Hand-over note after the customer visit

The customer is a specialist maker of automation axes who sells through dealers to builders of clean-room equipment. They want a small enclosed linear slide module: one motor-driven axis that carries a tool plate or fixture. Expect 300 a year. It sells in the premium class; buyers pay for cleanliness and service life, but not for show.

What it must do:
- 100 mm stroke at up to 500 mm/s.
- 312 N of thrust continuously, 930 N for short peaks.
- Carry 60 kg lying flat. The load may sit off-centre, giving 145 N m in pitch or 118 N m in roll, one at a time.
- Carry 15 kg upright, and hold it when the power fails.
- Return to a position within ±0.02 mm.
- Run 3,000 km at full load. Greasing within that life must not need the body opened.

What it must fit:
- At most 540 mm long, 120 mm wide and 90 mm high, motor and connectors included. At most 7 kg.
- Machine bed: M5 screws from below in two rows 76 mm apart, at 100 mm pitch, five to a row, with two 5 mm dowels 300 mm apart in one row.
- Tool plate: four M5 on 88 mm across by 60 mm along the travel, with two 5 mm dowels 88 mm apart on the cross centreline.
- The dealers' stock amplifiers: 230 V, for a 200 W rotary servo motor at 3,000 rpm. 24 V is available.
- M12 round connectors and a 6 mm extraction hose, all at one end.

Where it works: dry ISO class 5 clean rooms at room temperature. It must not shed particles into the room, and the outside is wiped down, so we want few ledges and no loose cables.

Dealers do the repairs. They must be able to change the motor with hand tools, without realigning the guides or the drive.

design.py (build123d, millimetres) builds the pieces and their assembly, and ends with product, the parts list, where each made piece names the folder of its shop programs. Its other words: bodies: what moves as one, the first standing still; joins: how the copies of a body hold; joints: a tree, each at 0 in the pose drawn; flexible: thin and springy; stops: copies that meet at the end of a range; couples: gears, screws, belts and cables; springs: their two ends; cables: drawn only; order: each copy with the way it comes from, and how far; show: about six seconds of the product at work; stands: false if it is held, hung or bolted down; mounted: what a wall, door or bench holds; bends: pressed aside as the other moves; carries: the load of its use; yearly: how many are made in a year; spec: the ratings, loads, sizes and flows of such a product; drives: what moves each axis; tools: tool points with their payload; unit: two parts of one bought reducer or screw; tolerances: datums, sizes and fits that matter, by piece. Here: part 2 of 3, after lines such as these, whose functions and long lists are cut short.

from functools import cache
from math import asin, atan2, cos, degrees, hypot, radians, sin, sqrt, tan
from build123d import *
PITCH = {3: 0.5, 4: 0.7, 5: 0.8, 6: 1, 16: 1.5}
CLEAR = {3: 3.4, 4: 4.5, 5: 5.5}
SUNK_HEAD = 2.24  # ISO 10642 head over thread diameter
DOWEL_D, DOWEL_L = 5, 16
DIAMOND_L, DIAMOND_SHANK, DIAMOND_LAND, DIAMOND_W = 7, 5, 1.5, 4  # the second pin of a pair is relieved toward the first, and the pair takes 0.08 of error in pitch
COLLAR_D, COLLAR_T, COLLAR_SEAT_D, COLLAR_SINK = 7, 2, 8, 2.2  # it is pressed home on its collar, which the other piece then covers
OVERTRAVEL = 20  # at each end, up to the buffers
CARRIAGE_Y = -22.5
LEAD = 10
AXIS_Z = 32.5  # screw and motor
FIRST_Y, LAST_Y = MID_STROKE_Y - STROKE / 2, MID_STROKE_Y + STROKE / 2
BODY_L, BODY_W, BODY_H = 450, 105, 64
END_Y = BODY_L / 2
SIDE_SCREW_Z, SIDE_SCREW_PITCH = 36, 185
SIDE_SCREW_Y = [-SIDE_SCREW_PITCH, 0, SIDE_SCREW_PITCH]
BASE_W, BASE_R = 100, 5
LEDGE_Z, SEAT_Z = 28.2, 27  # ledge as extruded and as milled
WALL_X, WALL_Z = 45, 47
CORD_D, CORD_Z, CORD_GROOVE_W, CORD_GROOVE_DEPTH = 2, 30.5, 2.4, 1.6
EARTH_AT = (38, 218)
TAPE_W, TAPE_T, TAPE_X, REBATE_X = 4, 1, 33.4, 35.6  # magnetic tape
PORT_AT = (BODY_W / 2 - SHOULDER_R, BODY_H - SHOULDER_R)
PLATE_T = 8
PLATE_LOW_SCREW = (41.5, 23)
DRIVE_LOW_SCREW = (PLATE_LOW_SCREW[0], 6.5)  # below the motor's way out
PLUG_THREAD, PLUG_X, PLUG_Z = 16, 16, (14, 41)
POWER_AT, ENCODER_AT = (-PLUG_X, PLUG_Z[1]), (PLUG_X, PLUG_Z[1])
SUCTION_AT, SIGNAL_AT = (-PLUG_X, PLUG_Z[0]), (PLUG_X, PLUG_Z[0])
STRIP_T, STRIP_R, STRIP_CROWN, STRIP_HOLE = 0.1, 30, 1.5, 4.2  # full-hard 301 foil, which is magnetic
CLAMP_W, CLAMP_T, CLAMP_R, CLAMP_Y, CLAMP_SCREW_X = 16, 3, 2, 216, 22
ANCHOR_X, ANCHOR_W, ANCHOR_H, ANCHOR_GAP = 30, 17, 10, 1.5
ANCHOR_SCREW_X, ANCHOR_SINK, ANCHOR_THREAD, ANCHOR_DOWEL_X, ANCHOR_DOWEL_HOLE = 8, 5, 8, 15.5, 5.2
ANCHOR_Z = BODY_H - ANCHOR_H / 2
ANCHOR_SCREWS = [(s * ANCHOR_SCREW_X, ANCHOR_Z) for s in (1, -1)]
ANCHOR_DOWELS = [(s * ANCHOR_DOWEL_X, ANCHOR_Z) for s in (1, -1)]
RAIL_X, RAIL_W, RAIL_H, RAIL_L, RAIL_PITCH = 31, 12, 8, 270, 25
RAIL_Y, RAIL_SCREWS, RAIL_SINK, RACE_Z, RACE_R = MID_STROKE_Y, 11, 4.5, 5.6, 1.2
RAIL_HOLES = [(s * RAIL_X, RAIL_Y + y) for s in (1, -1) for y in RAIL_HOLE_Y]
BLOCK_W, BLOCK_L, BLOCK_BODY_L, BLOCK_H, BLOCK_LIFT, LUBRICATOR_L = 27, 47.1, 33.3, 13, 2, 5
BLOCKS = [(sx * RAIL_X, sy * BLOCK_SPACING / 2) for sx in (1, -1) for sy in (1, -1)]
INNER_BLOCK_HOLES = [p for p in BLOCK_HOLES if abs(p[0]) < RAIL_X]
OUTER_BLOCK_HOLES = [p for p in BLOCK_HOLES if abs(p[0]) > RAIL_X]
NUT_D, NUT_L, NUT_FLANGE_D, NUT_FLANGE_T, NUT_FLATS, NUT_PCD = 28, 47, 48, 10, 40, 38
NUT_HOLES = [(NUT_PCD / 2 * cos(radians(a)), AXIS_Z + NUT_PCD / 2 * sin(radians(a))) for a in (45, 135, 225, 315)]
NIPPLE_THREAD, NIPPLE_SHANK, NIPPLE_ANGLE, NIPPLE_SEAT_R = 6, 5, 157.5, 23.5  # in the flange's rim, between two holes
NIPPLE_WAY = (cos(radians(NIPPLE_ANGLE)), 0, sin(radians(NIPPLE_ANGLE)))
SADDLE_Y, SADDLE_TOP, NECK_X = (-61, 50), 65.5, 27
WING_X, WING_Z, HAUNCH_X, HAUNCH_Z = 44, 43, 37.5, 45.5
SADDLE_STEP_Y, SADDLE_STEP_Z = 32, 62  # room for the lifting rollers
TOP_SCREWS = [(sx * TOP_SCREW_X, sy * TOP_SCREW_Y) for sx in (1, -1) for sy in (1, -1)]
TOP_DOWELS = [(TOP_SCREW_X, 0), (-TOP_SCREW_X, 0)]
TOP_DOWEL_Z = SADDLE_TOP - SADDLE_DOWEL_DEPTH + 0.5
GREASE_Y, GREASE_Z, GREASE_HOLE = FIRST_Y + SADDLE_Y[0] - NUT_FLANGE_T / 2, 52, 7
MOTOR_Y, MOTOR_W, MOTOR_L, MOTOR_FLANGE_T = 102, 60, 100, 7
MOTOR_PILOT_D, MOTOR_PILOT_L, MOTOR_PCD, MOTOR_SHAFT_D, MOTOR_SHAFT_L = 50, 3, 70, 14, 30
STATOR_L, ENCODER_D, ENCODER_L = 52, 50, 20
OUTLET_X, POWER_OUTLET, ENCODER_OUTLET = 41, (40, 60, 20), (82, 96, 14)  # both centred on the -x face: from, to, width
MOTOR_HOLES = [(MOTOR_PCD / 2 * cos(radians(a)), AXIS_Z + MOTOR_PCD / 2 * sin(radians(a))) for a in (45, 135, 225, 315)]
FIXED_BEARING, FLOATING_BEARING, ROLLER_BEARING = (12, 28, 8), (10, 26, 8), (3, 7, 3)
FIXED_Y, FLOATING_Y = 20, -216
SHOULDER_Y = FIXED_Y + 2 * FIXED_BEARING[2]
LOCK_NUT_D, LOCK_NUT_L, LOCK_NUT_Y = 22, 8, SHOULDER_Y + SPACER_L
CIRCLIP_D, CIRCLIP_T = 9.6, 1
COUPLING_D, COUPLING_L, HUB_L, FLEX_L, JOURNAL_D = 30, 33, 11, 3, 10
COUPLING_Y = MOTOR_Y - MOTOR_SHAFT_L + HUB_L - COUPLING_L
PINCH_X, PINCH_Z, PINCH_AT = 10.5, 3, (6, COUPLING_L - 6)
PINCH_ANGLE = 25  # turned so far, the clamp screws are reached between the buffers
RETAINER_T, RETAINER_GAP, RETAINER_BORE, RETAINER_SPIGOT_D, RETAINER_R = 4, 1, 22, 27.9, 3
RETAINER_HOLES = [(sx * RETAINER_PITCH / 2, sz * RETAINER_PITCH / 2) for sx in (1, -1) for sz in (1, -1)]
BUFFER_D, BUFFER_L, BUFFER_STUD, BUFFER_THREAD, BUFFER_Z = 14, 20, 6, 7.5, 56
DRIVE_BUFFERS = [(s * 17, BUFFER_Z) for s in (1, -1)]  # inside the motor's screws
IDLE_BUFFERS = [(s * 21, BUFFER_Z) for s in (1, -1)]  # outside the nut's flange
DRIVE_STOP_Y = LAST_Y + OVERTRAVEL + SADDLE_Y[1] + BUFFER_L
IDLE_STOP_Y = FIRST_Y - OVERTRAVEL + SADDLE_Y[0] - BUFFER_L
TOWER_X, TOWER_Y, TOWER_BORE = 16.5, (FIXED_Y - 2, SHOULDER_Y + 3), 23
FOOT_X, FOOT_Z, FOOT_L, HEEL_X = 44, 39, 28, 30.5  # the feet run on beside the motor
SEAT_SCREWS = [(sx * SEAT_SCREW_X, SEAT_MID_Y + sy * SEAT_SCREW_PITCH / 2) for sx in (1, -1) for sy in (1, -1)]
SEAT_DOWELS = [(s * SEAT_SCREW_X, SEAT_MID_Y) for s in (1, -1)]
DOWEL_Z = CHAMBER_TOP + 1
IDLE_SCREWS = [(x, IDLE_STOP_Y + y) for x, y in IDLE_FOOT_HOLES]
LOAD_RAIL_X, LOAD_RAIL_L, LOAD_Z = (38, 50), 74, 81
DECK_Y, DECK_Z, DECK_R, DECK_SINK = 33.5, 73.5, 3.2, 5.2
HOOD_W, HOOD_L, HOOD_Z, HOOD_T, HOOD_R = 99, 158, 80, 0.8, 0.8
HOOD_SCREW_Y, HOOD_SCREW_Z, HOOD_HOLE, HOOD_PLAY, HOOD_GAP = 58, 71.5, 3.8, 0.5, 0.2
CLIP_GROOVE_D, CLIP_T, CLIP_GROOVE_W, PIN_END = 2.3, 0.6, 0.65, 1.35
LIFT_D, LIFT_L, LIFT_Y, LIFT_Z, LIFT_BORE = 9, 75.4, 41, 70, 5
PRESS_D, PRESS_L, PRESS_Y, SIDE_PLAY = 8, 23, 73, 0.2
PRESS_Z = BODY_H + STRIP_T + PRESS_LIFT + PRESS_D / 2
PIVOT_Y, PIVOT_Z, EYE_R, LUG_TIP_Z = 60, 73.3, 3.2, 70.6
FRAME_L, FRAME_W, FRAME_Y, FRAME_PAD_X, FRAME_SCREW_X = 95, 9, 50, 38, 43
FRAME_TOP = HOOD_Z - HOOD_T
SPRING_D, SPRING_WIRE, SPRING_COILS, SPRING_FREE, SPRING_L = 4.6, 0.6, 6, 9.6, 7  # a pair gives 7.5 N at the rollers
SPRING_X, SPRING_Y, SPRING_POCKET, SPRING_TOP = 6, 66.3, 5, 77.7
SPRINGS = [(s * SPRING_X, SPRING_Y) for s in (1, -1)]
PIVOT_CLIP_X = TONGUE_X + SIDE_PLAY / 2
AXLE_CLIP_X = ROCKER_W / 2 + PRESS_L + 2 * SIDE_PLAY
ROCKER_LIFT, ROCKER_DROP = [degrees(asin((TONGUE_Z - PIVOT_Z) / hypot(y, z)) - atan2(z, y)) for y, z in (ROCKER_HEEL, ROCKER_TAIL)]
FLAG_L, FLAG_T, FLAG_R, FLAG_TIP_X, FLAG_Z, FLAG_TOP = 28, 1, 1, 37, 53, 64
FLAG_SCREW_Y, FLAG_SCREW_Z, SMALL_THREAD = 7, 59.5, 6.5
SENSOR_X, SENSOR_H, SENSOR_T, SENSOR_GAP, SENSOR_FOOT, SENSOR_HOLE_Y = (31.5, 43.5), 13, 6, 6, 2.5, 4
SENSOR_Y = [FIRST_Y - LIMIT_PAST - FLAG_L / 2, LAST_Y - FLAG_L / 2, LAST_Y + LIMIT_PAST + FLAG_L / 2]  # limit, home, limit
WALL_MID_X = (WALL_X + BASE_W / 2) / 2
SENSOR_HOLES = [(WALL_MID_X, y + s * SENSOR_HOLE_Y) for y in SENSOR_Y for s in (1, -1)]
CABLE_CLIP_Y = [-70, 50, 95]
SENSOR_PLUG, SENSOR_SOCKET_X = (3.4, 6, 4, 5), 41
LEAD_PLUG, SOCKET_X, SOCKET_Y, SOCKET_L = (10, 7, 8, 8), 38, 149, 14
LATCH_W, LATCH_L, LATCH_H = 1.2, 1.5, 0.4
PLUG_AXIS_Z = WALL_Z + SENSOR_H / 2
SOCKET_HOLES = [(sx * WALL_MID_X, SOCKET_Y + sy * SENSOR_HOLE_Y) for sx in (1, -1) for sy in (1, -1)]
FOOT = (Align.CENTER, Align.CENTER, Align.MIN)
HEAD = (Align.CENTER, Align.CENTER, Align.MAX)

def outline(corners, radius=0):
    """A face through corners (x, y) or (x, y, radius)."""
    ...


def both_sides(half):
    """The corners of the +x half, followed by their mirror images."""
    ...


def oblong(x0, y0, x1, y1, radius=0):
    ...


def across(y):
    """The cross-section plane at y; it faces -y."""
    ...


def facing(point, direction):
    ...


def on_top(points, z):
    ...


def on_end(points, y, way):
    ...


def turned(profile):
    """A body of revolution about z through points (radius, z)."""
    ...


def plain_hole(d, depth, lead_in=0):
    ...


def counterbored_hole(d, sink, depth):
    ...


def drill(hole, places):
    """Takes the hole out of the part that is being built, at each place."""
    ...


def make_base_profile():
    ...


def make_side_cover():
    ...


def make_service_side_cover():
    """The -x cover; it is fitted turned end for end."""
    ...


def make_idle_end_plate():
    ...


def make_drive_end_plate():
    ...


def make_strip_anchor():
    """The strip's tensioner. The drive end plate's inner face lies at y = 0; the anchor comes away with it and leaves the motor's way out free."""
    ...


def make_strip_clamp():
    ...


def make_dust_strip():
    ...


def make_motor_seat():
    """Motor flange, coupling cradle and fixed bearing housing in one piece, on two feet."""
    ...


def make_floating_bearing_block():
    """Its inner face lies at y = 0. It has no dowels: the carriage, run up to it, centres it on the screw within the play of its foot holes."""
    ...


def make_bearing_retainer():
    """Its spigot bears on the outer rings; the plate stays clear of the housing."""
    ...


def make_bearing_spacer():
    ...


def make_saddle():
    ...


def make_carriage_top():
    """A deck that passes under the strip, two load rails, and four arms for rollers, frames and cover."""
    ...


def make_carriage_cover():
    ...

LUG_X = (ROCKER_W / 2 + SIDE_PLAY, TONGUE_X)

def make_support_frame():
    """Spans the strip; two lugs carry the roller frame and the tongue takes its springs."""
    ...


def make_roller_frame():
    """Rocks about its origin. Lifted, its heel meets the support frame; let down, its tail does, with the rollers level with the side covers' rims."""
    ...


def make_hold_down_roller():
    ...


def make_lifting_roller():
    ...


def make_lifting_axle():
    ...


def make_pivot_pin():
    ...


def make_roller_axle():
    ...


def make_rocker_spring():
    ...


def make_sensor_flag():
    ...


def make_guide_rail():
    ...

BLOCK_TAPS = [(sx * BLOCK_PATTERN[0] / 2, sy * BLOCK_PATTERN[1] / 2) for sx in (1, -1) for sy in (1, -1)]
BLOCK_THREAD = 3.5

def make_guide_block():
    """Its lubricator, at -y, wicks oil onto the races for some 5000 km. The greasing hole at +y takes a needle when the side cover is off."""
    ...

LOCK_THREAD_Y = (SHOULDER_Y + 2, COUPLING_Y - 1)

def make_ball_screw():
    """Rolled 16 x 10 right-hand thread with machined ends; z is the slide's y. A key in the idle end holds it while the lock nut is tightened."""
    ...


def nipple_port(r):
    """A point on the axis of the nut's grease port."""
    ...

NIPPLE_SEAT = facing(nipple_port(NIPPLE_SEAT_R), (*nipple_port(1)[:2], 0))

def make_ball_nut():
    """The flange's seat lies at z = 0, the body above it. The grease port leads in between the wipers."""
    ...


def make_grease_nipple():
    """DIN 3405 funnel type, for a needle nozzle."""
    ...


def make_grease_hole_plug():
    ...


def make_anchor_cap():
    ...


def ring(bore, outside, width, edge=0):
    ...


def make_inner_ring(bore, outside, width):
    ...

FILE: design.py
def make_outer_ring(bore, outside, width):
    """With its balls and seals."""
    return ring(bore + 0.36 * (outside - bore), outside, width, 0.3)


def make_lock_nut():
    with BuildPart() as nut:
        Cylinder(LOCK_NUT_D / 2, LOCK_NUT_L, align=FOOT)
        chamfer(nut.edges().filter_by(GeomType.CIRCLE), 0.5)
        Box(19, LOCK_NUT_D, LOCK_NUT_L, align=FOOT, mode=Mode.INTERSECT)
        Hole(FIXED_BEARING[0] / 2)
        drill(plain_hole(4, LOCK_NUT_D / 2), [facing((0, -LOCK_NUT_D / 2, LOCK_NUT_L / 2), (0, -1, 0))])
    return nut.part


def make_circlip():
    with BuildPart() as clip:
        with BuildSketch():
            with Locations((0, 0.3)):
                Circle(6.3)
            with Locations((2, -6), (-2, -6)):
                Circle(1.5)
                Circle(0.6, mode=Mode.SUBTRACT)
            Circle(CIRCLIP_D / 2, mode=Mode.SUBTRACT)
            Rectangle(1.2, 10, align=(Align.CENTER, Align.MAX), mode=Mode.SUBTRACT)
        extrude(amount=CIRCLIP_T)
    return clip.part


def make_coupling():
    """Two slit clamp hubs and a spacer, bolted crosswise to two packs of steel discs. It takes 0.15 of offset; seat and motor add up to 0.1 at worst."""
    with BuildPart() as coupling:
        for z, bore, pinch in zip((0, COUPLING_L - HUB_L), (JOURNAL_D, MOTOR_SHAFT_D), PINCH_AT):
            with Locations((0, 0, z)):
                add(ring(bore, COUPLING_D, HUB_L, 0.5))
                Box(COUPLING_D, 1, HUB_L, align=(Align.MIN, Align.CENTER, Align.MIN), mode=Mode.SUBTRACT)
            drill(counterbored_hole(3, COUPLING_D / 2 - PINCH_Z, COUPLING_D / 2), [facing((PINCH_X, -COUPLING_D / 2, pinch), (0, -1, 0))])
            drill(plain_hole(3, COUPLING_D / 2), [facing((PINCH_X, 0, pinch), (0, -1, 0))])
        with Locations((0, 0, HUB_L + FLEX_L)):
            add(ring(15, COUPLING_D, COUPLING_L - 2 * (HUB_L + FLEX_L), 0.5))
        for start, angles in ((HUB_L, (45, 135)), (COUPLING_L - HUB_L - FLEX_L, (135, 45))):
            with Locations((0, 0, start + FLEX_L / 2 - 0.5)):
                add(ring(15, COUPLING_D - 1, 1))
            for z, angle in zip((start, start + FLEX_L / 2), angles):
                with Locations((0, 0, z)), PolarLocations(11, 2, angle):
                    Cylinder(2.5, FLEX_L / 2, align=FOOT)
    return coupling.part


def make_servo_motor():
    """Flange at z = 0; then stator, brake and encoder."""
    bolts, frame_l = [(x, z - AXIS_Z) for x, z in MOTOR_HOLES], MOTOR_L - ENCODER_L
    with BuildPart() as motor:
        with BuildSketch():
            RectangleRounded(MOTOR_W, MOTOR_W, 5)
        extrude(amount=frame_l)
        with BuildSketch(Plane.XY.offset(MOTOR_FLANGE_T)):
            with Locations(*[(1.2 * x, 1.2 * y) for x, y in bolts]):
                RectangleRounded(20, 20, 5)
        extrude(amount=frame_l, mode=Mode.SUBTRACT)
        with BuildSketch(Plane.XY.offset(STATOR_L)):
            Rectangle(MOTOR_W, MOTOR_W)
            Rectangle(MOTOR_W - 1, MOTOR_W - 1, mode=Mode.SUBTRACT)
        extrude(amount=1, mode=Mode.SUBTRACT)
        Cylinder(ENCODER_D / 2, MOTOR_L, align=FOOT)
        fillet(motor.edges().group_by(Axis.Z)[-1], 3)
        Cylinder(MOTOR_PILOT_D / 2 - 0.01, MOTOR_PILOT_L, align=HEAD)
        for start, end, width in (POWER_OUTLET, ENCODER_OUTLET):  # of its two flying leads
            extrude(Plane.XY.offset(start) * oblong(-OUTLET_X, -width / 2, 0, width / 2, 2), end - start)
        drill(plain_hole(CLEAR[5], MOTOR_FLANGE_T), on_top(bolts, MOTOR_FLANGE_T))
        drill(plain_hole(MOTOR_SHAFT_D + 0.06, MOTOR_PILOT_L + STATOR_L + 0.1), [facing((0, 0, -MOTOR_PILOT_L), (0, 0, -1))])
    return motor.part


def make_motor_shaft():
    r = MOTOR_SHAFT_D / 2
    return turned([(0, -MOTOR_SHAFT_L), (r - 0.5, -MOTOR_SHAFT_L), (r, 0.5 - MOTOR_SHAFT_L), (r, STATOR_L), (0, STATOR_L)])


def make_buffer():
    with BuildPart() as buffer:
        Cylinder(BUFFER_D / 2, BUFFER_L, align=FOOT)
        fillet(buffer.edges().group_by(Axis.Z)[-1], 1.5)
        Cylinder(2, BUFFER_STUD, align=HEAD)
    return buffer.part


def make_magnetic_tape():
    with BuildPart() as tape:
        Box(TAPE_W, BODY_L - 1, TAPE_T, align=HEAD)
    return tape.part


def make_packing_cord():
    with BuildPart() as cord:
        Cylinder(CORD_D / 2, BODY_L)
    return cord.part


def make_sensor():
    tip, back = SENSOR_X
    with BuildPart() as sensor:
        extrude(Plane.XZ * oblong(tip, 0, back, SENSOR_H), SENSOR_T / 2, both=True)
        extrude(Plane.XZ * oblong(tip, (SENSOR_H - SENSOR_GAP) / 2, FLAG_TIP_X + 1, (SENSOR_H + SENSOR_GAP) / 2), SENSOR_T / 2, both=True, mode=Mode.SUBTRACT)
        extrude(oblong(back - 1, -SENSOR_HOLE_Y - 3, BASE_W / 2, SENSOR_HOLE_Y + 3, 1), SENSOR_FOOT)
        drill(plain_hole(CLEAR[3], SENSOR_FOOT), on_top([(WALL_MID_X, s * SENSOR_HOLE_Y) for s in (1, -1)], SENSOR_FOOT))
        mouth = across(SENSOR_T / 2 + SENSOR_PLUG[2]) * Pos(SENSOR_SOCKET_X, SENSOR_H / 2)
        width, height, depth, _ = SENSOR_PLUG
        extrude(mouth * oblong(SENSOR_SOCKET_X - back, -height / 2 - 1, back - SENSOR_SOCKET_X, height / 2 + 1), depth)
        drill(socket_cavity(width, height, depth), [mouth])
    return sensor.part


def keyed_outline(width, height):
    """Two cut corners let the plug in one way up."""
    return outline(both_sides([(width / 2, -height / 2), (width / 2, height / 2 - 1), (width / 2 - 1, height / 2)]))


def socket_cavity(width, height, depth):
    """Along z from the mouth, with a window for the plug's latch."""
    with BuildPart() as cavity:
        extrude(keyed_outline(width, height), depth, dir=(0, 0, 1))
        with Locations((0, height / 2, depth / 2)):
            Box(LATCH_W + 0.2, 1, LATCH_L, align=(Align.CENTER, Align.MIN, Align.MIN))
    return cavity.part


def make_lead_plug(width, height, inside, outside):
    """The socket's mouth lies at y = 0, the grip toward +y."""
    y, z = -inside / 2, height / 2
    with BuildPart() as plug:
        extrude(across(0) * keyed_outline(width, height), inside)
        extrude(Plane.YZ * outline([(y - LATCH_L, z), (y, z), (y, z + LATCH_H)]), LATCH_W / 2, both=True)
        extrude(across(outside) * oblong(-width / 2 - 0.5, -height / 2 - 0.5, width / 2 + 0.5, height / 2 + 0.5, 0.5), outside)
    return plug.part


def make_lead_socket(s):
    """For the wall at that side of the base; it opens toward +y."""
    width, height, depth, _ = LEAD_PLUG
    mouth = across(SOCKET_L / 2) * Pos(s * SOCKET_X, SENSOR_H / 2)
    with BuildPart() as socket:
        extrude(mouth * oblong(-width / 2 - 1, -SENSOR_H / 2, width / 2 + 1, height / 2 + 1, 0.5), SOCKET_L)
        extrude(oblong(s * SOCKET_X, -SOCKET_L / 2, s * BASE_W / 2, SOCKET_L / 2, 1), SENSOR_FOOT, dir=(0, 0, 1))
        drill(socket_cavity(width, height, depth), [mouth])
        drill(plain_hole(CLEAR[3], SENSOR_FOOT), on_top([(s * WALL_MID_X, k * SENSOR_HOLE_Y) for k in (1, -1)], SENSOR_FOOT))
    return socket.part


def make_cable_clip():
    with BuildPart() as clip:
        extrude(Plane.XZ * outline(both_sides([(2.2, 0), (2.2, 8.5, 1), (0.8, 8.5), (0.8, 8.2), (1.2, 7.9), (1.2, 1, 1)])), 5, both=True)
    return clip.part


def make_panel_plug(pins):
    """M12 plug with its key, on an M16 x 1.5 body; the panel's face lies at z = 0."""
    with BuildPart() as plug:
        with BuildSketch():
            RegularPolygon(9.5, 6, major_radius=False)
        extrude(amount=4)
        Cylinder(6, 14, align=FOOT)
        Cylinder(PLUG_THREAD / 2, PLATE_T, align=HEAD)
        Cylinder(6, PLATE_T + 3, align=HEAD)
        drill(plain_hole(8.4, 8), on_top([(0, 0)], 14))
        with Locations((0, 0, 6)):
            with PolarLocations(2.5, pins, 180 / pins):
                Cylinder(0.45, 6, align=FOOT)
            with Locations((4.2, 0)):
                Cylinder(0.7, 8, align=FOOT)
    return plug.part


def make_suction_fitting():
    with BuildPart() as fitting:
        with BuildSketch():
            RegularPolygon(5, 6, major_radius=False)
        extrude(amount=5)
        add(turned([(0, -5), (2.5, -5), (2.5, 0), (4.9, 0), (4.9, 13), (3.8, 13), (3.8, 14.5), (5, 14.5), (5, 16), (0, 16)]))
        Hole(1.25)
        drill(plain_hole(6, 13), on_top([(0, 0)], 16))
    return fitting.part


LUG_T, LUG_L, LUG_BARREL_Z = 0.8, 12, 1.8


def make_earth_lug():
    with BuildPart() as lug:
        with BuildSketch():
            Circle(4)
            Rectangle(3.4, 8, align=(Align.CENTER, Align.MIN))
            Circle(2.15, mode=Mode.SUBTRACT)
        extrude(amount=LUG_T)
        with BuildSketch(across(LUG_L)):
            with Locations((0, LUG_BARREL_Z)):
                Circle(1.7)
        extrude(amount=LUG_L / 2)
    return lug.part


def socket_screw(d, length, head, socket):
    """A shank along -z under the head's profile, with a hexagon socket (across flats, depth)."""
    tip, top = 0.7 * PITCH[d], head[-1][1]
    with BuildPart() as screw:
        add(turned([(0, -length), (d / 2 - tip, -length), (d / 2, tip - length), *head, (0, top)]))
        with BuildSketch(Plane.XY.offset(top)):
            RegularPolygon(socket[0] / 2, 6, major_radius=False)
        extrude(amount=-socket[1], mode=Mode.SUBTRACT)
    return screw.part


def make_cap_screw(d, length):
    r, key = {3: (2.75, 2.5), 4: (3.5, 3), 5: (4.25, 4)}[d]
    return socket_screw(d, length, [(d / 2, 0), (r, 0), (r, 0.9 * d), (r - 0.08 * d, d)], (key, 0.55 * d))


def make_countersunk_screw(d, length):
    r = SUNK_HEAD * d / 2
    return socket_screw(d, length, [(d / 2, d / 2 - r), (r, 0)], ({3: 2, 4: 2.5}[d], 0.44 * d))


def make_button_screw(length):
    with BuildPart() as screw:
        add(socket_screw(3, length, [(1.5, 0), (2.85, 0), (2.85, 1.65)], (2, 1)))
        with BuildSketch(Plane.XZ):
            with BuildLine():
                dome = RadiusArc((2.85, 0.25), (1.2, 1.65), -3.3)
                Polyline(dome @ 1, (2.85, 1.65), dome @ 0)
            make_face()
        revolve(axis=Axis.Z, mode=Mode.SUBTRACT)
    return screw.part


def make_set_screw(d, length):
    return socket_screw(d, length, [(d / 2, 0)], (d / 2, 1.5))


def make_dowel(d, length):
    with BuildPart() as dowel:
        Cylinder(d / 2, length, align=FOOT)
        chamfer(dowel.edges().filter_by(GeomType.CIRCLE), d / 10)
    return dowel.part


def make_diamond_pin():
    """It stands on its collar at z = 0; its two lands face along y."""
    land, r, tip = DIAMOND_LAND / 2, DOWEL_D / 2, COLLAR_T + DIAMOND_L
    with BuildPart() as pin:
        with Locations((0, 0, -DIAMOND_SHANK)):
            add(make_dowel(DOWEL_D, DIAMOND_SHANK + tip))
        Cylinder(COLLAR_D / 2, COLLAR_T, align=FOOT)
        with BuildSketch(Plane.XY.offset(tip)):
            Circle(DOWEL_D)
            add(outline(both_sides([(land, -r), (DIAMOND_W / 2, 0), (land, r)])), mode=Mode.SUBTRACT)
        extrude(amount=-DIAMOND_L, mode=Mode.SUBTRACT)
    return pin.part


def make_e_clip():
    with BuildPart() as clip:
        with BuildSketch():
            Circle(3)
            Circle(CLIP_GROOVE_D / 2, mode=Mode.SUBTRACT)
            Rectangle(1.9, 4, align=(Align.CENTER, Align.MIN), mode=Mode.SUBTRACT)
        extrude(amount=CLIP_T)
    return clip.part


# ---------------------------------------------------------------- assembly
def on_axis(y, x=0, z=AXIS_Z):
    """A round piece with its z along +y."""
    return Location((x, y, z), (-90, 0, 0))


def crosswise(x, y, z, way=1):
    """A round piece with its z along +x or -x."""
    return Location((x, y, z), (0, way * 90, 0))


if __name__ == "__main__":
    carriage = Location((0, CARRIAGE_Y, 0))
    halves = [Location(), Location((0, 0, 0), (0, 0, 180))]  # a piece and its twin, turned end for end
    carriage_ends = [carriage * half for half in halves]
    body_ends = [half * Location((0, -END_Y, 0)) for half in reversed(halves)]  # drive end, idle end
    retainer_y = TOWER_Y[0] - RETAINER_GAP
    nut_y = CARRIAGE_Y + SADDLE_Y[0]
    coupling_turn = Location((0, COUPLING_Y, AXIS_Z), (0, -PINCH_ANGLE, 0))

    clamp, tape, cord, sensor_plug, anchor_cap = make_strip_clamp(), make_magnetic_tape(), make_packing_cord(), make_lead_plug(*SENSOR_PLUG), make_anchor_cap()
    rail, block, buffer, sensor, cable_clip = make_guide_rail(), make_guide_block(), make_buffer(), make_sensor(), make_cable_clip()
    fixed_inner, fixed_outer = make_inner_ring(*FIXED_BEARING), make_outer_ring(*FIXED_BEARING)
    roller_inner, roller_outer = make_inner_ring(*ROLLER_BEARING), make_outer_ring(*ROLLER_BEARING)
    support_frame, roller_frame, spring = make_support_frame(), make_roller_frame(), make_rocker_spring()
    hold_down_roller, lifting_roller, pivot_pin, axle = make_hold_down_roller(), make_lifting_roller(), make_pivot_pin(), make_roller_axle()
    dowel, diamond_pin, lifting_axle, e_clip = make_dowel(DOWEL_D, DOWEL_L), make_diamond_pin(), make_lifting_axle(), make_e_clip()
    m3x6, m3x8, m3x10, m3x25, m4x12, m5x12, m5x16, m5x20 = [make_cap_screw(*size) for size in ((3, 6), (3, 8), (3, 10), (3, 25), (4, 12), (5, 12), (5, 16), (5, 20))]
    sunk_m3x6, sunk_m3x10, sunk_m4x12, button_m3x6 = make_countersunk_screw(3, 6), make_countersunk_screw(3, 10), make_countersunk_screw(4, 12), make_button_screw(6)
    sunk_m3x16, sunk_m4x16 = make_countersunk_screw(3, 16), make_countersunk_screw(4, 16)
    roller_bearings = [end * crosswise(s * (LIFT_L / 2 - ROLLER_BEARING[2]), LIFT_Y, LIFT_Z, s) for end in carriage_ends for s in (1, -1)]

    assembly = Compound(children=[
        Location() * make_base_profile(),  # Base profile-1
        halves[0] * make_side_cover(),  # Side cover-1
        halves[1] * make_service_side_cover(),  # Service side cover-1
        crosswise(-BODY_W / 2, GREASE_Y, GREASE_Z, -1) * make_grease_hole_plug(),  # Grease hole plug-1
        *[half * Location((TAPE_X, 0, BODY_H)) * tape for half in halves],  # Magnetic tape
        *[half * on_axis(0, BASE_W / 2 - CORD_GROOVE_DEPTH + CORD_D / 2, CORD_Z) * cord for half in halves],  # Packing cord
        *[half * crosswise(BODY_W / 2, y, SIDE_SCREW_Z) * sunk_m3x6 for half in halves for y in SIDE_SCREW_Y],  # Side cover screw
        body_ends[1] * make_idle_end_plate(),  # Idle end plate-1
        body_ends[0] * make_drive_end_plate(),  # Drive end plate-1
        *[half * on_axis(END_Y + PLATE_T, x, z) * sunk_m4x16 for half, low in zip(halves, (DRIVE_LOW_SCREW, PLATE_LOW_SCREW)) for x, z in both_sides([low])],  # Lower end plate screw
        *[half * on_axis(END_Y + PLATE_T, x, z) * sunk_m3x16 for half in halves for x, z in both_sides([PORT_AT])],  # Upper end plate screw
        body_ends[0] * make_strip_anchor(),  # Strip anchor-1
        *[on_axis(END_Y + PLATE_T - DOWEL_L, x, z) * dowel for x, z in ANCHOR_DOWELS],  # Anchor dowel
        *[on_axis(END_Y + PLATE_T - ANCHOR_SINK, x, z) * m3x10 for x, z in ANCHOR_SCREWS],  # Anchor screw
        on_axis(END_Y - ANCHOR_GAP + 6, 0, ANCHOR_Z) * make_set_screw(4, 6),  # Anchor set screw-1
        *[on_axis(END_Y + PLATE_T, x, ANCHOR_Z) * anchor_cap for x in (-ANCHOR_SCREW_X, 0, ANCHOR_SCREW_X)],  # Anchor cap
        Location((0, 0, BODY_H)) * make_dust_strip(),  # Dust strip-1
        *[half * Location((0, CLAMP_Y, BODY_H + STRIP_T)) * clamp for half in halves],  # Strip clamp
        *[half * Location((s * CLAMP_SCREW_X, CLAMP_Y, BODY_H + STRIP_T + CLAMP_T)) * sunk_m4x12 for half in halves for s in (1, -1)],  # Clamp screw
        *[Location((s * RAIL_X, RAIL_Y, SEAT_Z)) * rail for s in (1, -1)],  # Guide rail
        *[place * m3x10 for place in on_top(RAIL_HOLES, SEAT_Z + RAIL_H - RAIL_SINK)],  # Rail screw
        *[carriage * Location((x, y, SEAT_Z), (0, 0, 0 if y > 0 else 180)) * block for x, y in BLOCKS],  # Guide block
        Location() * make_motor_seat(),  # Motor seat-1
        Location((0, IDLE_STOP_Y, 0)) * make_floating_bearing_block(),  # Floating bearing block-1
        *[place * m5x20 for place in on_top(SEAT_SCREWS + IDLE_SCREWS, FOOT_Z)],  # Foot screw
        Location((*SEAT_DOWELS[0], DOWEL_Z)) * dowel,  # Foot dowel-1
        Location((*SEAT_DOWELS[1], SEAT_Z - COLLAR_SINK)) * diamond_pin,  # Diamond pin-1
        *[place * buffer for place in on_end(DRIVE_BUFFERS, DRIVE_STOP_Y, -1) + on_end(IDLE_BUFFERS, IDLE_STOP_Y, 1)],  # Buffer
        on_axis(0) * make_ball_screw(),  # Ball screw-1
        on_axis(nut_y) * make_ball_nut(),  # Ball nut-1
        on_axis(nut_y) * NIPPLE_SEAT * make_grease_nipple(),  # Grease nipple-1
        *[place * m5x20 for place in on_end(NUT_HOLES, nut_y - NUT_FLANGE_T, -1)],  # Nut flange screw
        *[on_axis(FIXED_Y + k * FIXED_BEARING[2]) * fixed_inner for k in (0, 1)],  # Fixed bearing inner ring
        *[on_axis(FIXED_Y + k * FIXED_BEARING[2]) * fixed_outer for k in (0, 1)],  # Fixed bearing outer ring
        on_axis(retainer_y) * make_bearing_retainer(),  # Bearing retainer-1
        *[place * m3x10 for place in on_end([(x, AXIS_Z + z) for x, z in RETAINER_HOLES], retainer_y - RETAINER_T, -1)],  # Retainer screw
        on_axis(SHOULDER_Y) * make_bearing_spacer(),  # Bearing spacer-1
        on_axis(LOCK_NUT_Y) * make_lock_nut(),  # Lock nut-1
        Location((0, LOCK_NUT_Y + LOCK_NUT_L / 2, AXIS_Z + FIXED_BEARING[0] / 2 + 4)) * make_set_screw(4, 4),  # Lock nut set screw-1
        on_axis(FLOATING_Y) * make_inner_ring(*FLOATING_BEARING),  # Floating bearing inner ring-1
        on_axis(FLOATING_Y) * make_outer_ring(*FLOATING_BEARING),  # Floating bearing outer ring-1
        on_axis(FLOATING_Y - CIRCLIP_T) * make_circlip(),  # Circlip-1
        coupling_turn * on_axis(0, 0, 0) * make_coupling(),  # Coupling-1
        *[coupling_turn * Location((PINCH_X, y, PINCH_Z)) * m3x10 for y in PINCH_AT],  # Coupling screw
        on_axis(MOTOR_Y) * make_servo_motor(),  # Servo motor-1
        on_axis(MOTOR_Y) * make_motor_shaft(),  # Motor shaft-1
        *[place * m5x16 for place in on_end(MOTOR_HOLES, MOTOR_Y + MOTOR_FLANGE_T, 1)],  # Motor screw
        carriage * make_saddle(),  # Saddle-1
        *[carriage * place * m3x25 for place in on_top(INNER_BLOCK_HOLES, SADDLE_STEP_Z)],  # Inner block screw
        *[carriage * place * m3x6 for place in on_top(OUTER_BLOCK_HOLES, WING_Z)],  # Outer block screw
        carriage * make_sensor_flag(),  # Sensor flag-1
        *[carriage * crosswise(NECK_X + FLAG_T, s * FLAG_SCREW_Y, FLAG_SCREW_Z) * button_m3x6 for s in (1, -1)],  # Flag screw, thread lock
        carriage * make_carriage_top(),  # Carriage top-1
        *[carriage * place * m5x12 for place in on_top(TOP_SCREWS, DECK_Z - DECK_SINK)],  # Carriage top screw, thread lock
        carriage * Location((*TOP_DOWELS[0], TOP_DOWEL_Z)) * dowel,  # Carriage dowel-1
        carriage * Location((*TOP_DOWELS[1], SADDLE_TOP - COLLAR_SINK)) * diamond_pin,  # Diamond pin-2
        *[end * crosswise(0, LIFT_Y, LIFT_Z) * lifting_roller for end in carriage_ends],  # Lifting roller
        *[place * roller_inner for place in roller_bearings],  # Roller bearing inner ring
        *[place * roller_outer for place in roller_bearings],  # Roller bearing outer ring
        *[end * crosswise(0, LIFT_Y, LIFT_Z) * lifting_axle for end in carriage_ends],  # Lifting axle
        *[end * support_frame for end in carriage_ends],  # Support frame
        *[end * Location((s * FRAME_SCREW_X, FRAME_Y, FRAME_TOP)) * sunk_m3x10 for end in carriage_ends for s in (1, -1)],  # Frame screw, thread lock
        *[end * Location((0, PIVOT_Y, PIVOT_Z)) * roller_frame for end in carriage_ends],  # Roller frame
        *[end * place * spring for end in carriage_ends for place in on_top(SPRINGS, SPRING_TOP - SPRING_L)],  # Rocker spring
        *[end * crosswise(0, PIVOT_Y, PIVOT_Z) * pivot_pin for end in carriage_ends],  # Pivot pin
        *[end * crosswise(s * PIVOT_CLIP_X, PIVOT_Y, PIVOT_Z, s) * Rot(0, 0, s * 90) * e_clip for end in carriage_ends for s in (1, -1)],  # Pivot clip
        *[end * crosswise(0, PRESS_Y, PRESS_Z) * axle for end in carriage_ends],  # Roller axle
        *[end * crosswise(s * AXLE_CLIP_X, PRESS_Y, PRESS_Z, s) * Rot(0, 0, s * 90) * e_clip for end in carriage_ends for s in (1, -1)],  # Axle clip
        *[end * crosswise(s * (LUG_X[0] + PRESS_L / 2), PRESS_Y, PRESS_Z) * hold_down_roller for end in carriage_ends for s in (1, -1)],  # Hold-down roller
        carriage * make_carriage_cover(),  # Carriage cover-1
        *[half * crosswise(HOOD_W / 2, s * HOOD_SCREW_Y, HOOD_SCREW_Z) * button_m3x6 for half in carriage_ends for s in (1, -1)],  # Carriage cover screw, thread lock
        *[Location((0, y, WALL_Z)) * sensor for y in SENSOR_Y],  # Photo sensor
        *[place * m3x8 for place in on_top(SENSOR_HOLES, WALL_Z + SENSOR_FOOT)],  # Sensor screw
        *[Location((SENSOR_SOCKET_X, y + SENSOR_T / 2 + SENSOR_PLUG[2], PLUG_AXIS_Z)) * sensor_plug for y in SENSOR_Y],  # Sensor lead plug
        Location((0, SOCKET_Y, WALL_Z)) * make_lead_socket(-1),  # Motor lead socket-1
        Location((0, SOCKET_Y, WALL_Z)) * make_lead_socket(1),  # Encoder lead socket-1
        *[place * m3x8 for place in on_top(SOCKET_HOLES, WALL_Z + SENSOR_FOOT)],  # Socket screw
        Location((-SOCKET_X, SOCKET_Y + SOCKET_L / 2, PLUG_AXIS_Z)) * make_lead_plug(*LEAD_PLUG),  # Motor lead plug-1
        Location((SOCKET_X, SOCKET_Y + SOCKET_L / 2, PLUG_AXIS_Z)) * make_lead_plug(*LEAD_PLUG),  # Encoder lead plug-1
        *[Location((WALL_MID_X, y, WALL_Z)) * cable_clip for y in CABLE_CLIP_Y],  # Cable clip
        on_axis(END_Y + PLATE_T, *POWER_AT) * make_panel_plug(6),  # Power plug-1
        on_axis(END_Y + PLATE_T, *ENCODER_AT) * make_panel_plug(8),  # Encoder plug-1

        on_axis(END_Y + PLATE_T, *SIGNAL_AT) * make_panel_plug(12),  # Sensor plug-1
        on_axis(END_Y + PLATE_T, *SUCTION_AT) * make_suction_fitting(),  # Suction fitting-1
        Location((*EARTH_AT, SEAT_Z), (0, 0, 90)) * make_earth_lug(),  # Earth lug-1
        Location((*EARTH_AT, SEAT_Z + LUG_T)) * m4x12,  # Earth screw-1
    ])


# ---------------------------------------------------------------- product
def copies(name, *numbers):
    return [f"{name}-{n}" for n in numbers]


def every(name, count):
    return copies(name, *range(1, count + 1))


def made(folder, material, finish):
    return {"folder": folder, "material": material, "finish": finish}


def thread(male, d, pitch, start, end):
    return {"male": male, "d": d, "pitch": pitch, "from": list(start), "to": list(end)}


def put(names, way=None, travel=None):
    return {"put": [names] if isinstance(names, str) else names, **({"from": list(way), "travel": travel} if way else {})}


def panel_plug(name):
    return {"bought": name, "material": "brass", "finish": "nickel", "grams": 18, "threads": [thread(True, PLUG_THREAD, PITCH[PLUG_THREAD], (0, 0, 0), (0, 0, -PLATE_T))]}


def connector(name, grams):
    return {"bought": name, "material": "PA6", "finish": "white plastic", "grams": grams}


def banded(datums, *features):
    return {"general": "ISO 2768-mK", "datums": datums, "features": list(features)}


def bored(y, d, position):
    return {"at": [0, y, AXIS_Z], "d": d, "size": "H7", "position": position, "ra": 0.8}


def reamed(points, z, d, position=0.03):
    return [{"at": [x, y + d / 2, z], "size": "H7", "position": position} for x, y in points]


UP, DOWN, RIGHT, LEFT, DRIVE, IDLE = (0, 0, 1), (0, 0, -1), (1, 0, 0), (-1, 0, 0), (0, 1, 0), (0, -1, 0)
ANODISED, STAINLESS = "anodised aluminium", "stainless steel"
MOTOR = "AC servo motor 200 W 230 V 0.64 Nm 3000 rpm, 60 mm flange, with 24 V brake 1.3 Nm, 17-bit absolute encoder and flying leads"
BALL_SCREW = "ball screw 16 x 10 C7 with flanged nut and machined ends"
ANGULAR = "angular contact ball bearing 7001, 12 x 28 x 8, sealed"
ENDS = (("drive", 1, 1), ("idle", 2, -1))  # the carriage's ends: name, copy number, direction
FOOT_DOWELS, CARRIAGE_DOWELS = ["Foot dowel-1", "Diamond pin-1"], ["Carriage dowel-1", "Diamond pin-2"]
SIDE_COVERS = ((1, "Side cover-1", RIGHT), (2, "Service side cover-1", LEFT))
LEAD_PLUGS = [("Motor lead plug-1", "Motor lead socket-1"), ("Encoder lead plug-1", "Encoder lead socket-1"), *zip(every("Sensor lead plug", 3), every("Photo sensor", 3))]
PINCH_WAY = (-sin(radians(PINCH_ANGLE)), 0, cos(radians(PINCH_ANGLE)))


def hold_down_steps(n, s):
    """The bench assembly of one support frame with its rocker and rollers."""
    a, b = 2 * n - 1, 2 * n
    return [put(f"Support frame-{n}"), put(copies("Rocker spring", a, b), DOWN, 10), put(f"Roller frame-{n}", DOWN, 15), put(f"Pivot pin-{n}", RIGHT, 45), put(copies("Pivot clip", a, b), DOWN, 10),
            put(f"Roller axle-{n}", RIGHT, 60), put(f"Hold-down roller-{a}", (s, 0, 0), 30), put(f"Hold-down roller-{b}", (-s, 0, 0), 30), put(copies("Axle clip", a, b), DOWN, 10)]


def lifting_steps(n, s):
    bearing = lambda k: [f"Roller bearing inner ring-{k}", f"Roller bearing outer ring-{k}"]
    return [put(f"Lifting roller-{n}"), put(bearing(2 * n - 1), (s, 0, 0), 6), put(bearing(2 * n), (-s, 0, 0), 6)]


def lead(d, finish, *points):
    """A fixed lead through points (x, y, z), each along y unless it gives its direction."""
    return {"d": d, "finish": finish, "through": [["frame", list(p[:3]), list(p[3] if len(p) > 3 else DRIVE)] for p in points]}


def into_socket(s, x):
    """A motor lead that runs forward at x turns up and back into its socket."""
    back, r = SOCKET_Y - SOCKET_L / 2, (PLUG_AXIS_Z - LEAD_Z) / 2
    return [(x, back, LEAD_Z, IDLE), ((x + s * SOCKET_X) / 2, back - r, LEAD_Z + r, UP), (s * SOCKET_X, back, PLUG_AXIS_Z)]


def pigtail(s, finish, panel_at):
    """A panel plug's wires sag beside the motor, and end in a keyed plug."""
    x, back = s * SOCKET_X, SOCKET_Y + SOCKET_L / 2 + LEAD_PLUG[3]
    return lead(4, finish, (x, back, PLUG_AXIS_Z), (x, back + 25, 46), (s * 27, 205, 44, (-s, 1, -0.2)), (panel_at[0], PLUG_BACK_Y, panel_at[1]))


def sensor_lead(k):
    """From the plug on sensor k, behind those that follow it, through the clips, and down beside the motor to three pins of its own."""
    high, drop, beside = WALL_Z + 7, 2.1 * k, SENSOR_X[1] + 1.5
    passing = [[(WALL_MID_X, CABLE_CLIP_Y[0] - 8, high), (WALL_MID_X, CABLE_CLIP_Y[0] + 8, high)], [(beside, SENSOR_Y[2] - 5, high), (beside, SENSOR_Y[2] + 12, high - 0.3)], []][k]
    return lead(2, "black rubber", (SENSOR_SOCKET_X, SENSOR_Y[k] + SENSOR_T / 2 + sum(SENSOR_PLUG[2:]), PLUG_AXIS_Z), *passing,
                (WALL_MID_X, CABLE_CLIP_Y[1] - 6, high - drop), (WALL_MID_X, CABLE_CLIP_Y[2] + 6, high - drop), (38, 117, 53 - drop, (-0.6, 1, -0.3)), (33, 145, 38 - drop),
                (33, 178, 36 - drop), (29, 193, 33 - 3 * k, (-0.3, 1, -0.5)), (24, 207, 23 - 3 * k, (-0.5, 1, -0.8)), (SIGNAL_AT[0], PLUG_BACK_Y, SIGNAL_AT[1] + 2.1 - drop))


PLUG_BACK_Y, LEAD_Z, LEAD_X, CROSSING_Y = END_Y - 3, 29.5, (-35, 42), MOTOR_Y + ENCODER_OUTLET[1] + 12
PAYLOAD_KG, THRUST = 60, 312
PAYLOAD_N = 10 * PAYLOAD_KG
PITCH_MOMENT, ROLL_MOMENT = 145_000, 118_000  # N mm
LOAD_FACE = [0, CARRIAGE_Y, LOAD_Z]

product = {
    "name": "Enclosed ball-screw linear slide module",
    "yearly": 300,
    "pieces": {
        "Base profile": made("base_profile", "aluminium 6063-T6", ANODISED),
        "Side cover": made("side_cover", "aluminium 6063-T6", ANODISED),
        "Service side cover": made("service_side_cover", "aluminium 6063-T6", ANODISED),
        "Idle end plate": made("idle_end_plate", "aluminium 6061-T6", ANODISED),
        "Drive end plate": made("drive_end_plate", "aluminium 6061-T6", ANODISED),
        "Strip anchor": made("strip_anchor", "aluminium 6061-T6", ANODISED),
        "Strip clamp": made("strip_clamp", "aluminium 6061-T6", ANODISED),
        "Dust strip": {**made("dust_strip", "stainless spring steel 301", STAINLESS), "flexible": True},
        "Motor seat": made("motor_seat", "aluminium 6061-T6", ANODISED),
        "Floating bearing block": made("floating_bearing_block", "aluminium 6061-T6", ANODISED),
        "Bearing retainer": made("bearing_retainer", "steel C45", "blackened steel"),
        "Bearing spacer": made("bearing_spacer", "steel C45", "blackened steel"),
        "Saddle": made("saddle", "aluminium 6061-T6", ANODISED),
        "Carriage top": made("carriage_top", "aluminium 6061-T6", ANODISED),
        "Carriage cover": made("carriage_cover", "stainless steel 304", "polished stainless steel"),
        "Support frame": made("support_frame", "acetal (POM)", "black plastic"),
        "Roller frame": made("roller_frame", "acetal (POM)", "black plastic"),
        "Hold-down roller": made("hold_down_roller", "acetal (POM)", "white plastic"),
        "Lifting roller": made("lifting_roller", "acetal (POM)", "white plastic"),
        "Lifting axle": made("lifting_axle", "stainless steel 303", STAINLESS),
        "Pivot pin": made("pivot_pin", "stainless steel 303", STAINLESS),
        "Roller axle": made("roller_axle", "stainless steel 303", STAINLESS),
        "Rocker spring": made("rocker_spring", "stainless steel 304", STAINLESS),  # spring-hard wire
        "Sensor flag": made("sensor_flag", "stainless steel 304", STAINLESS),
        "Guide rail": {"bought": "miniature profile rail size 12, 12 x 8 x 270", "material": "steel", "finish": "steel", "grams": 175},
        "Guide block": {"bought": "miniature profile rail ball block SRS12N, size 12 long, C 5820 N, C0 5300 N, with lubricator", "material": "steel", "finish": "steel", "grams": 52,
                        "threads": [thread(False, 3, PITCH[3], (x, y, BLOCK_H), (x, y, BLOCK_H - BLOCK_THREAD)) for x, y in BLOCK_TAPS]},
        "Ball screw": {"bought": BALL_SCREW, "material": "steel", "finish": "steel", "grams": 360, "threads": [thread(True, FIXED_BEARING[0], 1, (0, 0, LOCK_THREAD_Y[1]), (0, 0, LOCK_THREAD_Y[0]))]},
        "Ball nut": {"bought": BALL_SCREW, "material": "steel", "finish": "steel", "grams": 200,
                     "threads": [thread(False, NIPPLE_THREAD, PITCH[NIPPLE_THREAD], nipple_port(NIPPLE_SEAT_R), nipple_port(NIPPLE_SEAT_R - NIPPLE_SHANK - 1))]},
        "Grease nipple": {"bought": "funnel grease nipple DIN 3405 A M6", "material": "steel", "finish": "zinc steel", "grams": 1.5,
                          "threads": [thread(True, NIPPLE_THREAD, PITCH[NIPPLE_THREAD], (0, 0, 0), (0, 0, -NIPPLE_SHANK))]},
        "Grease hole plug": {"bought": "blanking plug for a 7 mm hole, NBR", "material": "rubber NBR", "finish": "black rubber", "grams": 0.3},
        "Anchor cap": {"bought": "press-in cap for the 6 mm counterbore of an M3 screw, as for guide rails", "material": "acetal (POM)", "finish": "black plastic", "grams": 0.05},
        "Diamond pin": {"bought": "diamond locating pin with collar, 5 m6 x 14, hardened and ground", "material": "steel", "finish": "steel", "grams": 2},
        "Fixed bearing inner ring": {"bought": ANGULAR, "material": "steel", "finish": "steel", "grams": 7},
        "Fixed bearing outer ring": {"bought": ANGULAR, "material": "steel", "finish": "steel", "grams": 15},
        "Floating bearing inner ring": {"bought": "BEARING 6000"},
        "Floating bearing outer ring": {"bought": "BEARING 6000"},
        "Roller bearing inner ring": {"bought": "BEARING 683"},
        "Roller bearing outer ring": {"bought": "BEARING 683"},
        "Lock nut": {"bought": "bearing lock nut M12 x 1", "material": "steel", "finish": "blackened steel", "grams": 18,
                     "threads": [thread(False, FIXED_BEARING[0], 1, (0, 0, 0), (0, 0, LOCK_NUT_L)), thread(False, 4, PITCH[4], (0, -LOCK_NUT_D / 2, LOCK_NUT_L / 2), (0, -FIXED_BEARING[0] / 2, LOCK_NUT_L / 2))]},
        "Circlip": {"bought": "circlip DIN 471 10 x 1", "material": "spring steel", "finish": "blackened steel", "grams": 0.4, "flexible": True},
        "Coupling": {"bought": "double-disc coupling 30 x 33 with clamp hubs, bores 10 and 14, 4 Nm", "material": "aluminium", "finish": "aluminium", "grams": 45,
                     "threads": [thread(False, 3, PITCH[3], (PINCH_X, 0.5, z), (PINCH_X, 9, z)) for z in PINCH_AT]},
        "Servo motor": {"bought": MOTOR, "material": "aluminium", "finish": "black paint", "grams": 1100},
        "Motor shaft": {"bought": MOTOR, "material": "steel", "finish": "steel", "grams": 100},
        "Buffer": {"bought": "urethane buffer 14 x 20, 95 Shore A, with M4 stud", "material": "TPU", "finish": "orange plastic", "grams": 5, "threads": [thread(True, 4, PITCH[4], (0, 0, 0), (0, 0, -BUFFER_STUD))]},
        "Magnetic tape": {"bought": "self-adhesive magnetic tape 4 x 1", "material": "rubber", "finish": "black rubber", "grams": 7},
        "Packing cord": {"bought": "round sealing cord 2 mm, NBR", "material": "rubber NBR", "finish": "black rubber", "grams": 2},
        "Photo sensor": {"bought": "slotted photo-interrupter sensor, 6 mm gap, 5 to 24 V 15 mA, with keyed socket", "material": "PC", "finish": "black plastic", "grams": 3},
        "Sensor lead plug": connector("keyed crimp plug, 3 poles, 50 V 1 A", 0.2),
        "Motor lead socket": connector("keyed crimp socket with foot, 6 poles, 600 V 8 A", 2),
        "Motor lead plug": connector("keyed crimp plug, 6 poles, 600 V 8 A", 1.5),
        "Encoder lead socket": connector("keyed crimp socket with foot, 8 poles, 50 V 2 A", 2),
        "Encoder lead plug": connector("keyed crimp plug, 8 poles, 50 V 2 A", 1.5),
        "Cable clip": {"bought": "self-adhesive cable clip for 2 mm leads", "material": "PA6", "finish": "white plastic", "grams": 0.3},
        "Power plug": panel_plug("M12 panel plug, M-coded, 5 pins and earth, 630 V 8 A, with wires"),
        "Encoder plug": panel_plug("M12 panel plug, A-coded, 8 pins, shielded, 30 V 2 A, with wires"),
        "Sensor plug": panel_plug("M12 panel plug, A-coded, 12 pins, 30 V 1.5 A, with wires"),
        "Suction fitting": {"bought": "push-in fitting M5 for 6 mm tube", "material": "brass", "finish": "nickel", "grams": 6, "threads": [thread(True, 5, PITCH[5], (0, 0, 0), (0, 0, -5))]},
        "Earth lug": {"bought": "earth ring terminal M4, toothed", "material": "copper", "finish": "tin", "grams": 1},
        **{name: {"bought": size, "finish": STAINLESS} for name, size in {
            "Side cover screw": "ISO10642 M3x6", "Clamp screw": "ISO10642 M4x12", "Frame screw, thread lock": "ISO10642 M3x10", "Lower end plate screw": "ISO10642 M4x16", "Upper end plate screw": "ISO10642 M3x16", "Earth screw": "ISO4762 M4x12",
            "Carriage cover screw, thread lock": "ISO7380 M3x6", "Flag screw, thread lock": "ISO7380 M3x6"}.items()},
        **{name: {"bought": size} for name, size in {
            "Anchor screw": "ISO4762 M3x10", "Rail screw": "ISO4762 M3x10", "Retainer screw": "ISO4762 M3x10", "Coupling screw": "ISO4762 M3x10", "Sensor screw": "ISO4762 M3x8", "Socket screw": "ISO4762 M3x8",
            "Inner block screw": "ISO4762 M3x25", "Outer block screw": "ISO4762 M3x6", "Foot screw": "ISO4762 M5x20", "Nut flange screw": "ISO4762 M5x20", "Motor screw": "ISO4762 M5x16",
            "Carriage top screw, thread lock": "ISO4762 M5x12", "Lock nut set screw": "ISO4026 M4x4", "Foot dowel": "ISO2338 5x16", "Carriage dowel": "ISO2338 5x16", "Anchor dowel": "ISO2338 5x16",
            "Anchor set screw": "ISO4026 M4x6", "Pivot clip": "DIN6799 2.3", "Axle clip": "DIN6799 2.3"}.items()},
    },
    # Pivot pins and axles float in their holes, between their clips or the cover's skirts; each is counted to the body that carries it
    "bodies": {
        "frame": ["Base profile-1"],
        "carriage": ["Saddle-1", "Ball nut-1", "Grease nipple-1", "Carriage top-1", "Carriage cover-1", "Sensor flag-1", *every("Guide block", 4), *every("Nut flange screw", 4), *every("Inner block screw", 8),
                     *every("Outer block screw", 8), *every("Flag screw, thread lock", 2), *every("Carriage top screw, thread lock", 4), *CARRIAGE_DOWELS, *every("Roller bearing inner ring", 4), *every("Lifting axle", 2),
                     *every("Support frame", 2), *every("Frame screw, thread lock", 4), *every("Pivot pin", 2), *every("Pivot clip", 4), *every("Rocker spring", 4), *every("Carriage cover screw, thread lock", 4)],
        "screw": ["Ball screw-1", *every("Fixed bearing inner ring", 2), "Floating bearing inner ring-1", "Circlip-1", "Bearing spacer-1", "Lock nut-1", "Lock nut set screw-1", "Coupling-1",
                  *every("Coupling screw", 2), "Motor shaft-1"],
        **{f"{end} lifting roller": [f"Lifting roller-{n}", *copies("Roller bearing outer ring", 2 * n - 1, 2 * n)] for end, n, _ in ENDS},
        **{f"{end} rocker": [f"Roller frame-{n}", f"Roller axle-{n}", *copies("Axle clip", 2 * n - 1, 2 * n)] for end, n, _ in ENDS},
        **{f"hold-down roller {k}": [f"Hold-down roller-{k}"] for k in range(1, 5)},
    },
    "joins": [
        *[[f"Magnetic tape-{n}", cover, "glue"] for n, cover, _ in SIDE_COVERS],
        ["Grease hole plug-1", "Service side cover-1", "snap"],
        *[[plug, socket, "snap"] for plug, socket in LEAD_PLUGS],
        *[[clip, "Base profile-1", "glue"] for clip in every("Cable clip", 3)],
        *[[pin, "Base profile-1", "press"] for pin in FOOT_DOWELS],
        *[[pin, "Saddle-1", "press"] for pin in CARRIAGE_DOWELS],
        *[[pin, "Drive end plate-1", "press"] for pin in every("Anchor dowel", 2)],
        *[[cap, "Drive end plate-1", "press"] for cap in every("Anchor cap", 3)],
        *[[f"Roller bearing outer ring-{k}", f"Lifting roller-{(k + 1) // 2}", "press"] for k in range(1, 5)],
        *[[f"{clip}-{k}", f"{pin}-{(k + 1) // 2}", "snap"] for clip, pin in (("Pivot clip", "Pivot pin"), ("Axle clip", "Roller axle")) for k in range(1, 5)],
        ["Floating bearing inner ring-1", "Ball screw-1", "press"],  # k5 journal, drawn at its nominal size
        ["Circlip-1", "Ball screw-1", "snap"],
        ["Coupling-1", "Ball screw-1", "clamp"],
        ["Coupling-1", "Motor shaft-1", "clamp"],
    ],
    "joints": [
        # The controller uses the 100 mm stroke; the range runs on through the overtravel to the buffers. From full speed
        # the limits stop the payload within 13 mm; if they fail, the buffers do within 7 mm, with 5 kN at most.
        {"name": "travel", "type": "slide", "on": "frame", "moves": "carriage", "at": [0, CARRIAGE_Y, AXIS_Z], "axis": DRIVE, "range": [FIRST_Y - OVERTRAVEL - CARRIAGE_Y, LAST_Y + OVERTRAVEL - CARRIAGE_Y]},
        {"name": "screw", "type": "hinge", "on": "frame", "moves": "screw", "at": [0, SHOULDER_Y, AXIS_Z], "axis": DRIVE},
        *[{"name": f"{end} lifting roller", "type": "hinge", "on": "carriage", "moves": f"{end} lifting roller", "at": [0, CARRIAGE_Y + s * LIFT_Y, LIFT_Z], "axis": RIGHT} for end, _, s in ENDS],
        *[{"name": f"{end} rocker", "type": "hinge", "on": "carriage", "moves": f"{end} rocker", "at": [0, CARRIAGE_Y + s * PIVOT_Y, PIVOT_Z], "axis": [s, 0, 0], "range": [-ROCKER_DROP, ROCKER_LIFT]} for end, _, s in ENDS],
        *[{"name": f"hold-down roller {k}", "type": "hinge", "on": f"{end} rocker", "moves": f"hold-down roller {k}", "at": [side * (LUG_X[0] + PRESS_L / 2), CARRIAGE_Y + s * PRESS_Y, PRESS_Z], "axis": RIGHT}
          for end, n, s in ENDS for k, side in ((2 * n - 1, s), (2 * n, -s))],
    ],
    "stops": [
        {"joint": "travel", "at": LAST_Y + OVERTRAVEL - CARRIAGE_Y, "between": ["Saddle-1", "Buffer-1"]},
        {"joint": "travel", "at": FIRST_Y - OVERTRAVEL - CARRIAGE_Y, "between": ["Saddle-1", "Buffer-3"]},
        *[{"joint": f"{end} rocker", "at": at, "between": [f"Roller frame-{n}", f"Support frame-{n}"]} for end, n, _ in ENDS for at in (-ROCKER_DROP, ROCKER_LIFT)],
    ],
    "couples": [
        {"follows": "screw", "drive": "travel", "ratio": -360 / LEAD, "between": ["Ball screw-1", "Ball nut-1"], "unit": True},
        *[{"follows": f"{end} lifting roller", "drive": "travel", "friction": True, "between": [f"Lifting roller-{n}", "Dust strip-1"]} for end, n, _ in ENDS],
        *[{"follows": f"hold-down roller {k}", "drive": "travel", "friction": True, "between": [f"Hold-down roller-{k}", "Dust strip-1"]} for k in range(1, 5)],
    ],
    "bends": [["Dust strip-1", other] for other in (*every("Lifting roller", 2), *every("Hold-down roller", 4))],
    "springs": [{"copy": f"Rocker spring-{k}", "from": ["carriage", [s * x, CARRIAGE_Y + s * y, SPRING_TOP]], "to": [f"{end} rocker", [s * x, CARRIAGE_Y + s * y, SPRING_TOP - SPRING_L]]}
                for end, n, s in ENDS for k, (x, y) in enumerate(SPRINGS, 2 * n - 1)],
    # 0.64 Nm, and 1.9 Nm at peak, on a 10 mm lead at 78%; the brake holds five times the 15 kg of upright use
    "drives": [{"joint": "travel", "by": ["Servo motor-1", "Motor shaft-1"], "rated": THRUST, "peak": 930, "speed": 500, "brake": True}],
    "tools": [{"on": "Carriage top-1", "at": LOAD_FACE, "payload_kg": PAYLOAD_KG}],
    # Supply rails, all from the servo amplifier and controller in their own cabinet:
    #   motor    3 x 200 V, 1.6 A rated and 5 A peak, amplifier's U V W and earth -> power plug -> motor lead plug and socket -> power lead
    #   brake    24 V 0.3 A, amplifier's brake output -> power plug -> two more poles and cores of the same
    #   encoder  5 V 0.15 A and serial data, amplifier's feedback input -> encoder plug -> encoder lead plug and socket -> encoder lead
    #   sensors  24 V 45 mA, limit and home inputs -> nine pins of the sensor plug -> three leads, each with its plug; a broken lead reads as a limit
    #   earth    power plug's earth pin -> earth lead -> lug on the base
    #   The cabinet holds the fuses and the overload trip; its stop button takes away the motor's torque and the brake's 24 V.
    "cables": [
        lead(4, "orange rubber", *into_socket(-1, LEAD_X[0])),
        pigtail(-1, "orange rubber", POWER_AT),
        lead(4, "green rubber", (LEAD_X[0], MOTOR_Y + ENCODER_OUTLET[1], AXIS_Z), (LEAD_X[0] + 12, CROSSING_Y, AXIS_Z, RIGHT), (LEAD_X[1] - 12, CROSSING_Y, AXIS_Z, RIGHT),
             (LEAD_X[1], MOTOR_Y + ENCODER_OUTLET[1], AXIS_Z, IDLE), *into_socket(1, LEAD_X[1])),
        pigtail(1, "green rubber", ENCODER_AT),
        lead(2, "yellow rubber", (EARTH_AT[0] - LUG_L, EARTH_AT[1], SEAT_Z + LUG_BARREL_Z, LEFT), (5, CROSSING_Y + 4, 24, LEFT), (POWER_AT[0] + 8, CROSSING_Y + 4, 34, (-1, 0, 0.7)),
             (POWER_AT[0], PLUG_BACK_Y, POWER_AT[1] - 4)),
        *[sensor_lead(k) for k in range(3)],
    ],
    "order": [
        put("Base profile-1"),
        # Each rail is pushed out against its shoulder and tightened from the middle
        put(every("Guide rail", 2), UP, 30),
        put(every("Rail screw", len(RAIL_HOLES)), UP, 30),
        put(FOOT_DOWELS, UP, 30),
        {"group": "motor seat", "steps": [
            put("Motor seat-1"),
            put(["Fixed bearing inner ring-2", "Fixed bearing outer ring-2"], IDLE, 22),
            put(["Fixed bearing inner ring-1", "Fixed bearing outer ring-1"], IDLE, 14),
            put("Bearing retainer-1", IDLE, 8),
            put(every("Retainer screw", 4), IDLE, 14),
            put(copies("Buffer", 1, 2), IDLE, 10)]},
        put("@motor seat", UP, 50),
        put(copies("Foot screw", 1, 2, 3, 4), UP, 30),
        put(copies("Guide block", 1, 3), IDLE, 270),
        put(copies("Guide block", 2, 4), IDLE, 200),
        {"group": "saddle", "steps": [put("Saddle-1"), put(CARRIAGE_DOWELS, UP, 12), put("Sensor flag-1", RIGHT, 20), put(every("Flag screw, thread lock", 2), RIGHT, 10)]},
        # Its boss is pushed against the master block; that side is tightened first
        put("@saddle", UP, 40),
        put(every("Inner block screw", 8) + every("Outer block screw", 8), UP, 30),
        {"group": "ball screw", "steps": [
            put(["Ball screw-1", "Ball nut-1"]),
            put("Grease nipple-1", NIPPLE_WAY, 10),
            put(["Floating bearing inner ring-1", "Floating bearing outer ring-1"], IDLE, 15),
            put("Circlip-1", IDLE, 6)]},
        put("@ball screw", IDLE, 290),
        put("Bearing spacer-1", DRIVE, 70),
        put("Lock nut-1", DRIVE, 65),
        put("Lock nut set screw-1", UP, 10),
        # They are tightened with the carriage at the drive end, where the fixed bearings centre the nut
        put(every("Nut flange screw", 4), IDLE, 25),
        {"group": "floating block", "steps": [put("Floating bearing block-1"), put(copies("Buffer", 3, 4), DRIVE, 10)]},
        put("@floating block", IDLE, 45),
        # They are tightened with the carriage at the idle end, where the nut centres the block
        put(copies("Foot screw", 5, 6, 7, 8), UP, 30),
        put("Coupling-1", DRIVE, 55),
        put(["Servo motor-1", "Motor shaft-1"], DRIVE, 155),
        put(every("Motor screw", 4), DRIVE, 100),
        put(every("Coupling screw", 2), PINCH_WAY, 35),
        put(every("Photo sensor", 3), RIGHT, 25),
        put(["Motor lead socket-1", "Encoder lead socket-1"], UP, 15),
        put(every("Sensor screw", 6) + every("Socket screw", 4) + every("Cable clip", 3), UP, 15),
        # The panel plugs are screwed in before their wires get their crimped plugs
        {"group": "drive end", "steps": [
            put("Drive end plate-1"),
            put(every("Anchor dowel", 2), DRIVE, 20),
            put("Strip anchor-1", IDLE, 10),
            put([*every("Anchor screw", 2), "Anchor set screw-1"], DRIVE, 20),
            put(["Power plug-1", "Encoder plug-1", "Sensor plug-1", "Suction fitting-1"], DRIVE, 15)]},
        put("@drive end", DRIVE, 25),
        put(copies("Lower end plate screw", 1, 2), DRIVE, 20),
        # The leads are plugged in while the sides are still open
        put([plug for plug, _ in LEAD_PLUGS], DRIVE, 10),
        {"put": ["Earth lug-1"], "path": [[0, 0, WALL_Z + 1 - SEAT_Z], [30, 0, 0]]},
        put("Earth screw-1", UP, 25),
        *[step for n, cover, side in SIDE_COVERS for step in (
            put(f"Packing cord-{n}", side, 5),
            {"group": f"side {n}", "steps": [put(cover), put(f"Magnetic tape-{n}", UP, 5)]},
            put(f"@side {n}", side, 25),
            put(copies("Side cover screw", 3 * n - 2, 3 * n - 1, 3 * n), side, 10))],
        put("Grease hole plug-1", LEFT, 6),
        put(copies("Upper end plate screw", 1, 2), DRIVE, 20),
        put("Idle end plate-1", IDLE, 25),
        put(copies("Lower end plate screw", 3, 4) + copies("Upper end plate screw", 3, 4), IDLE, 20),
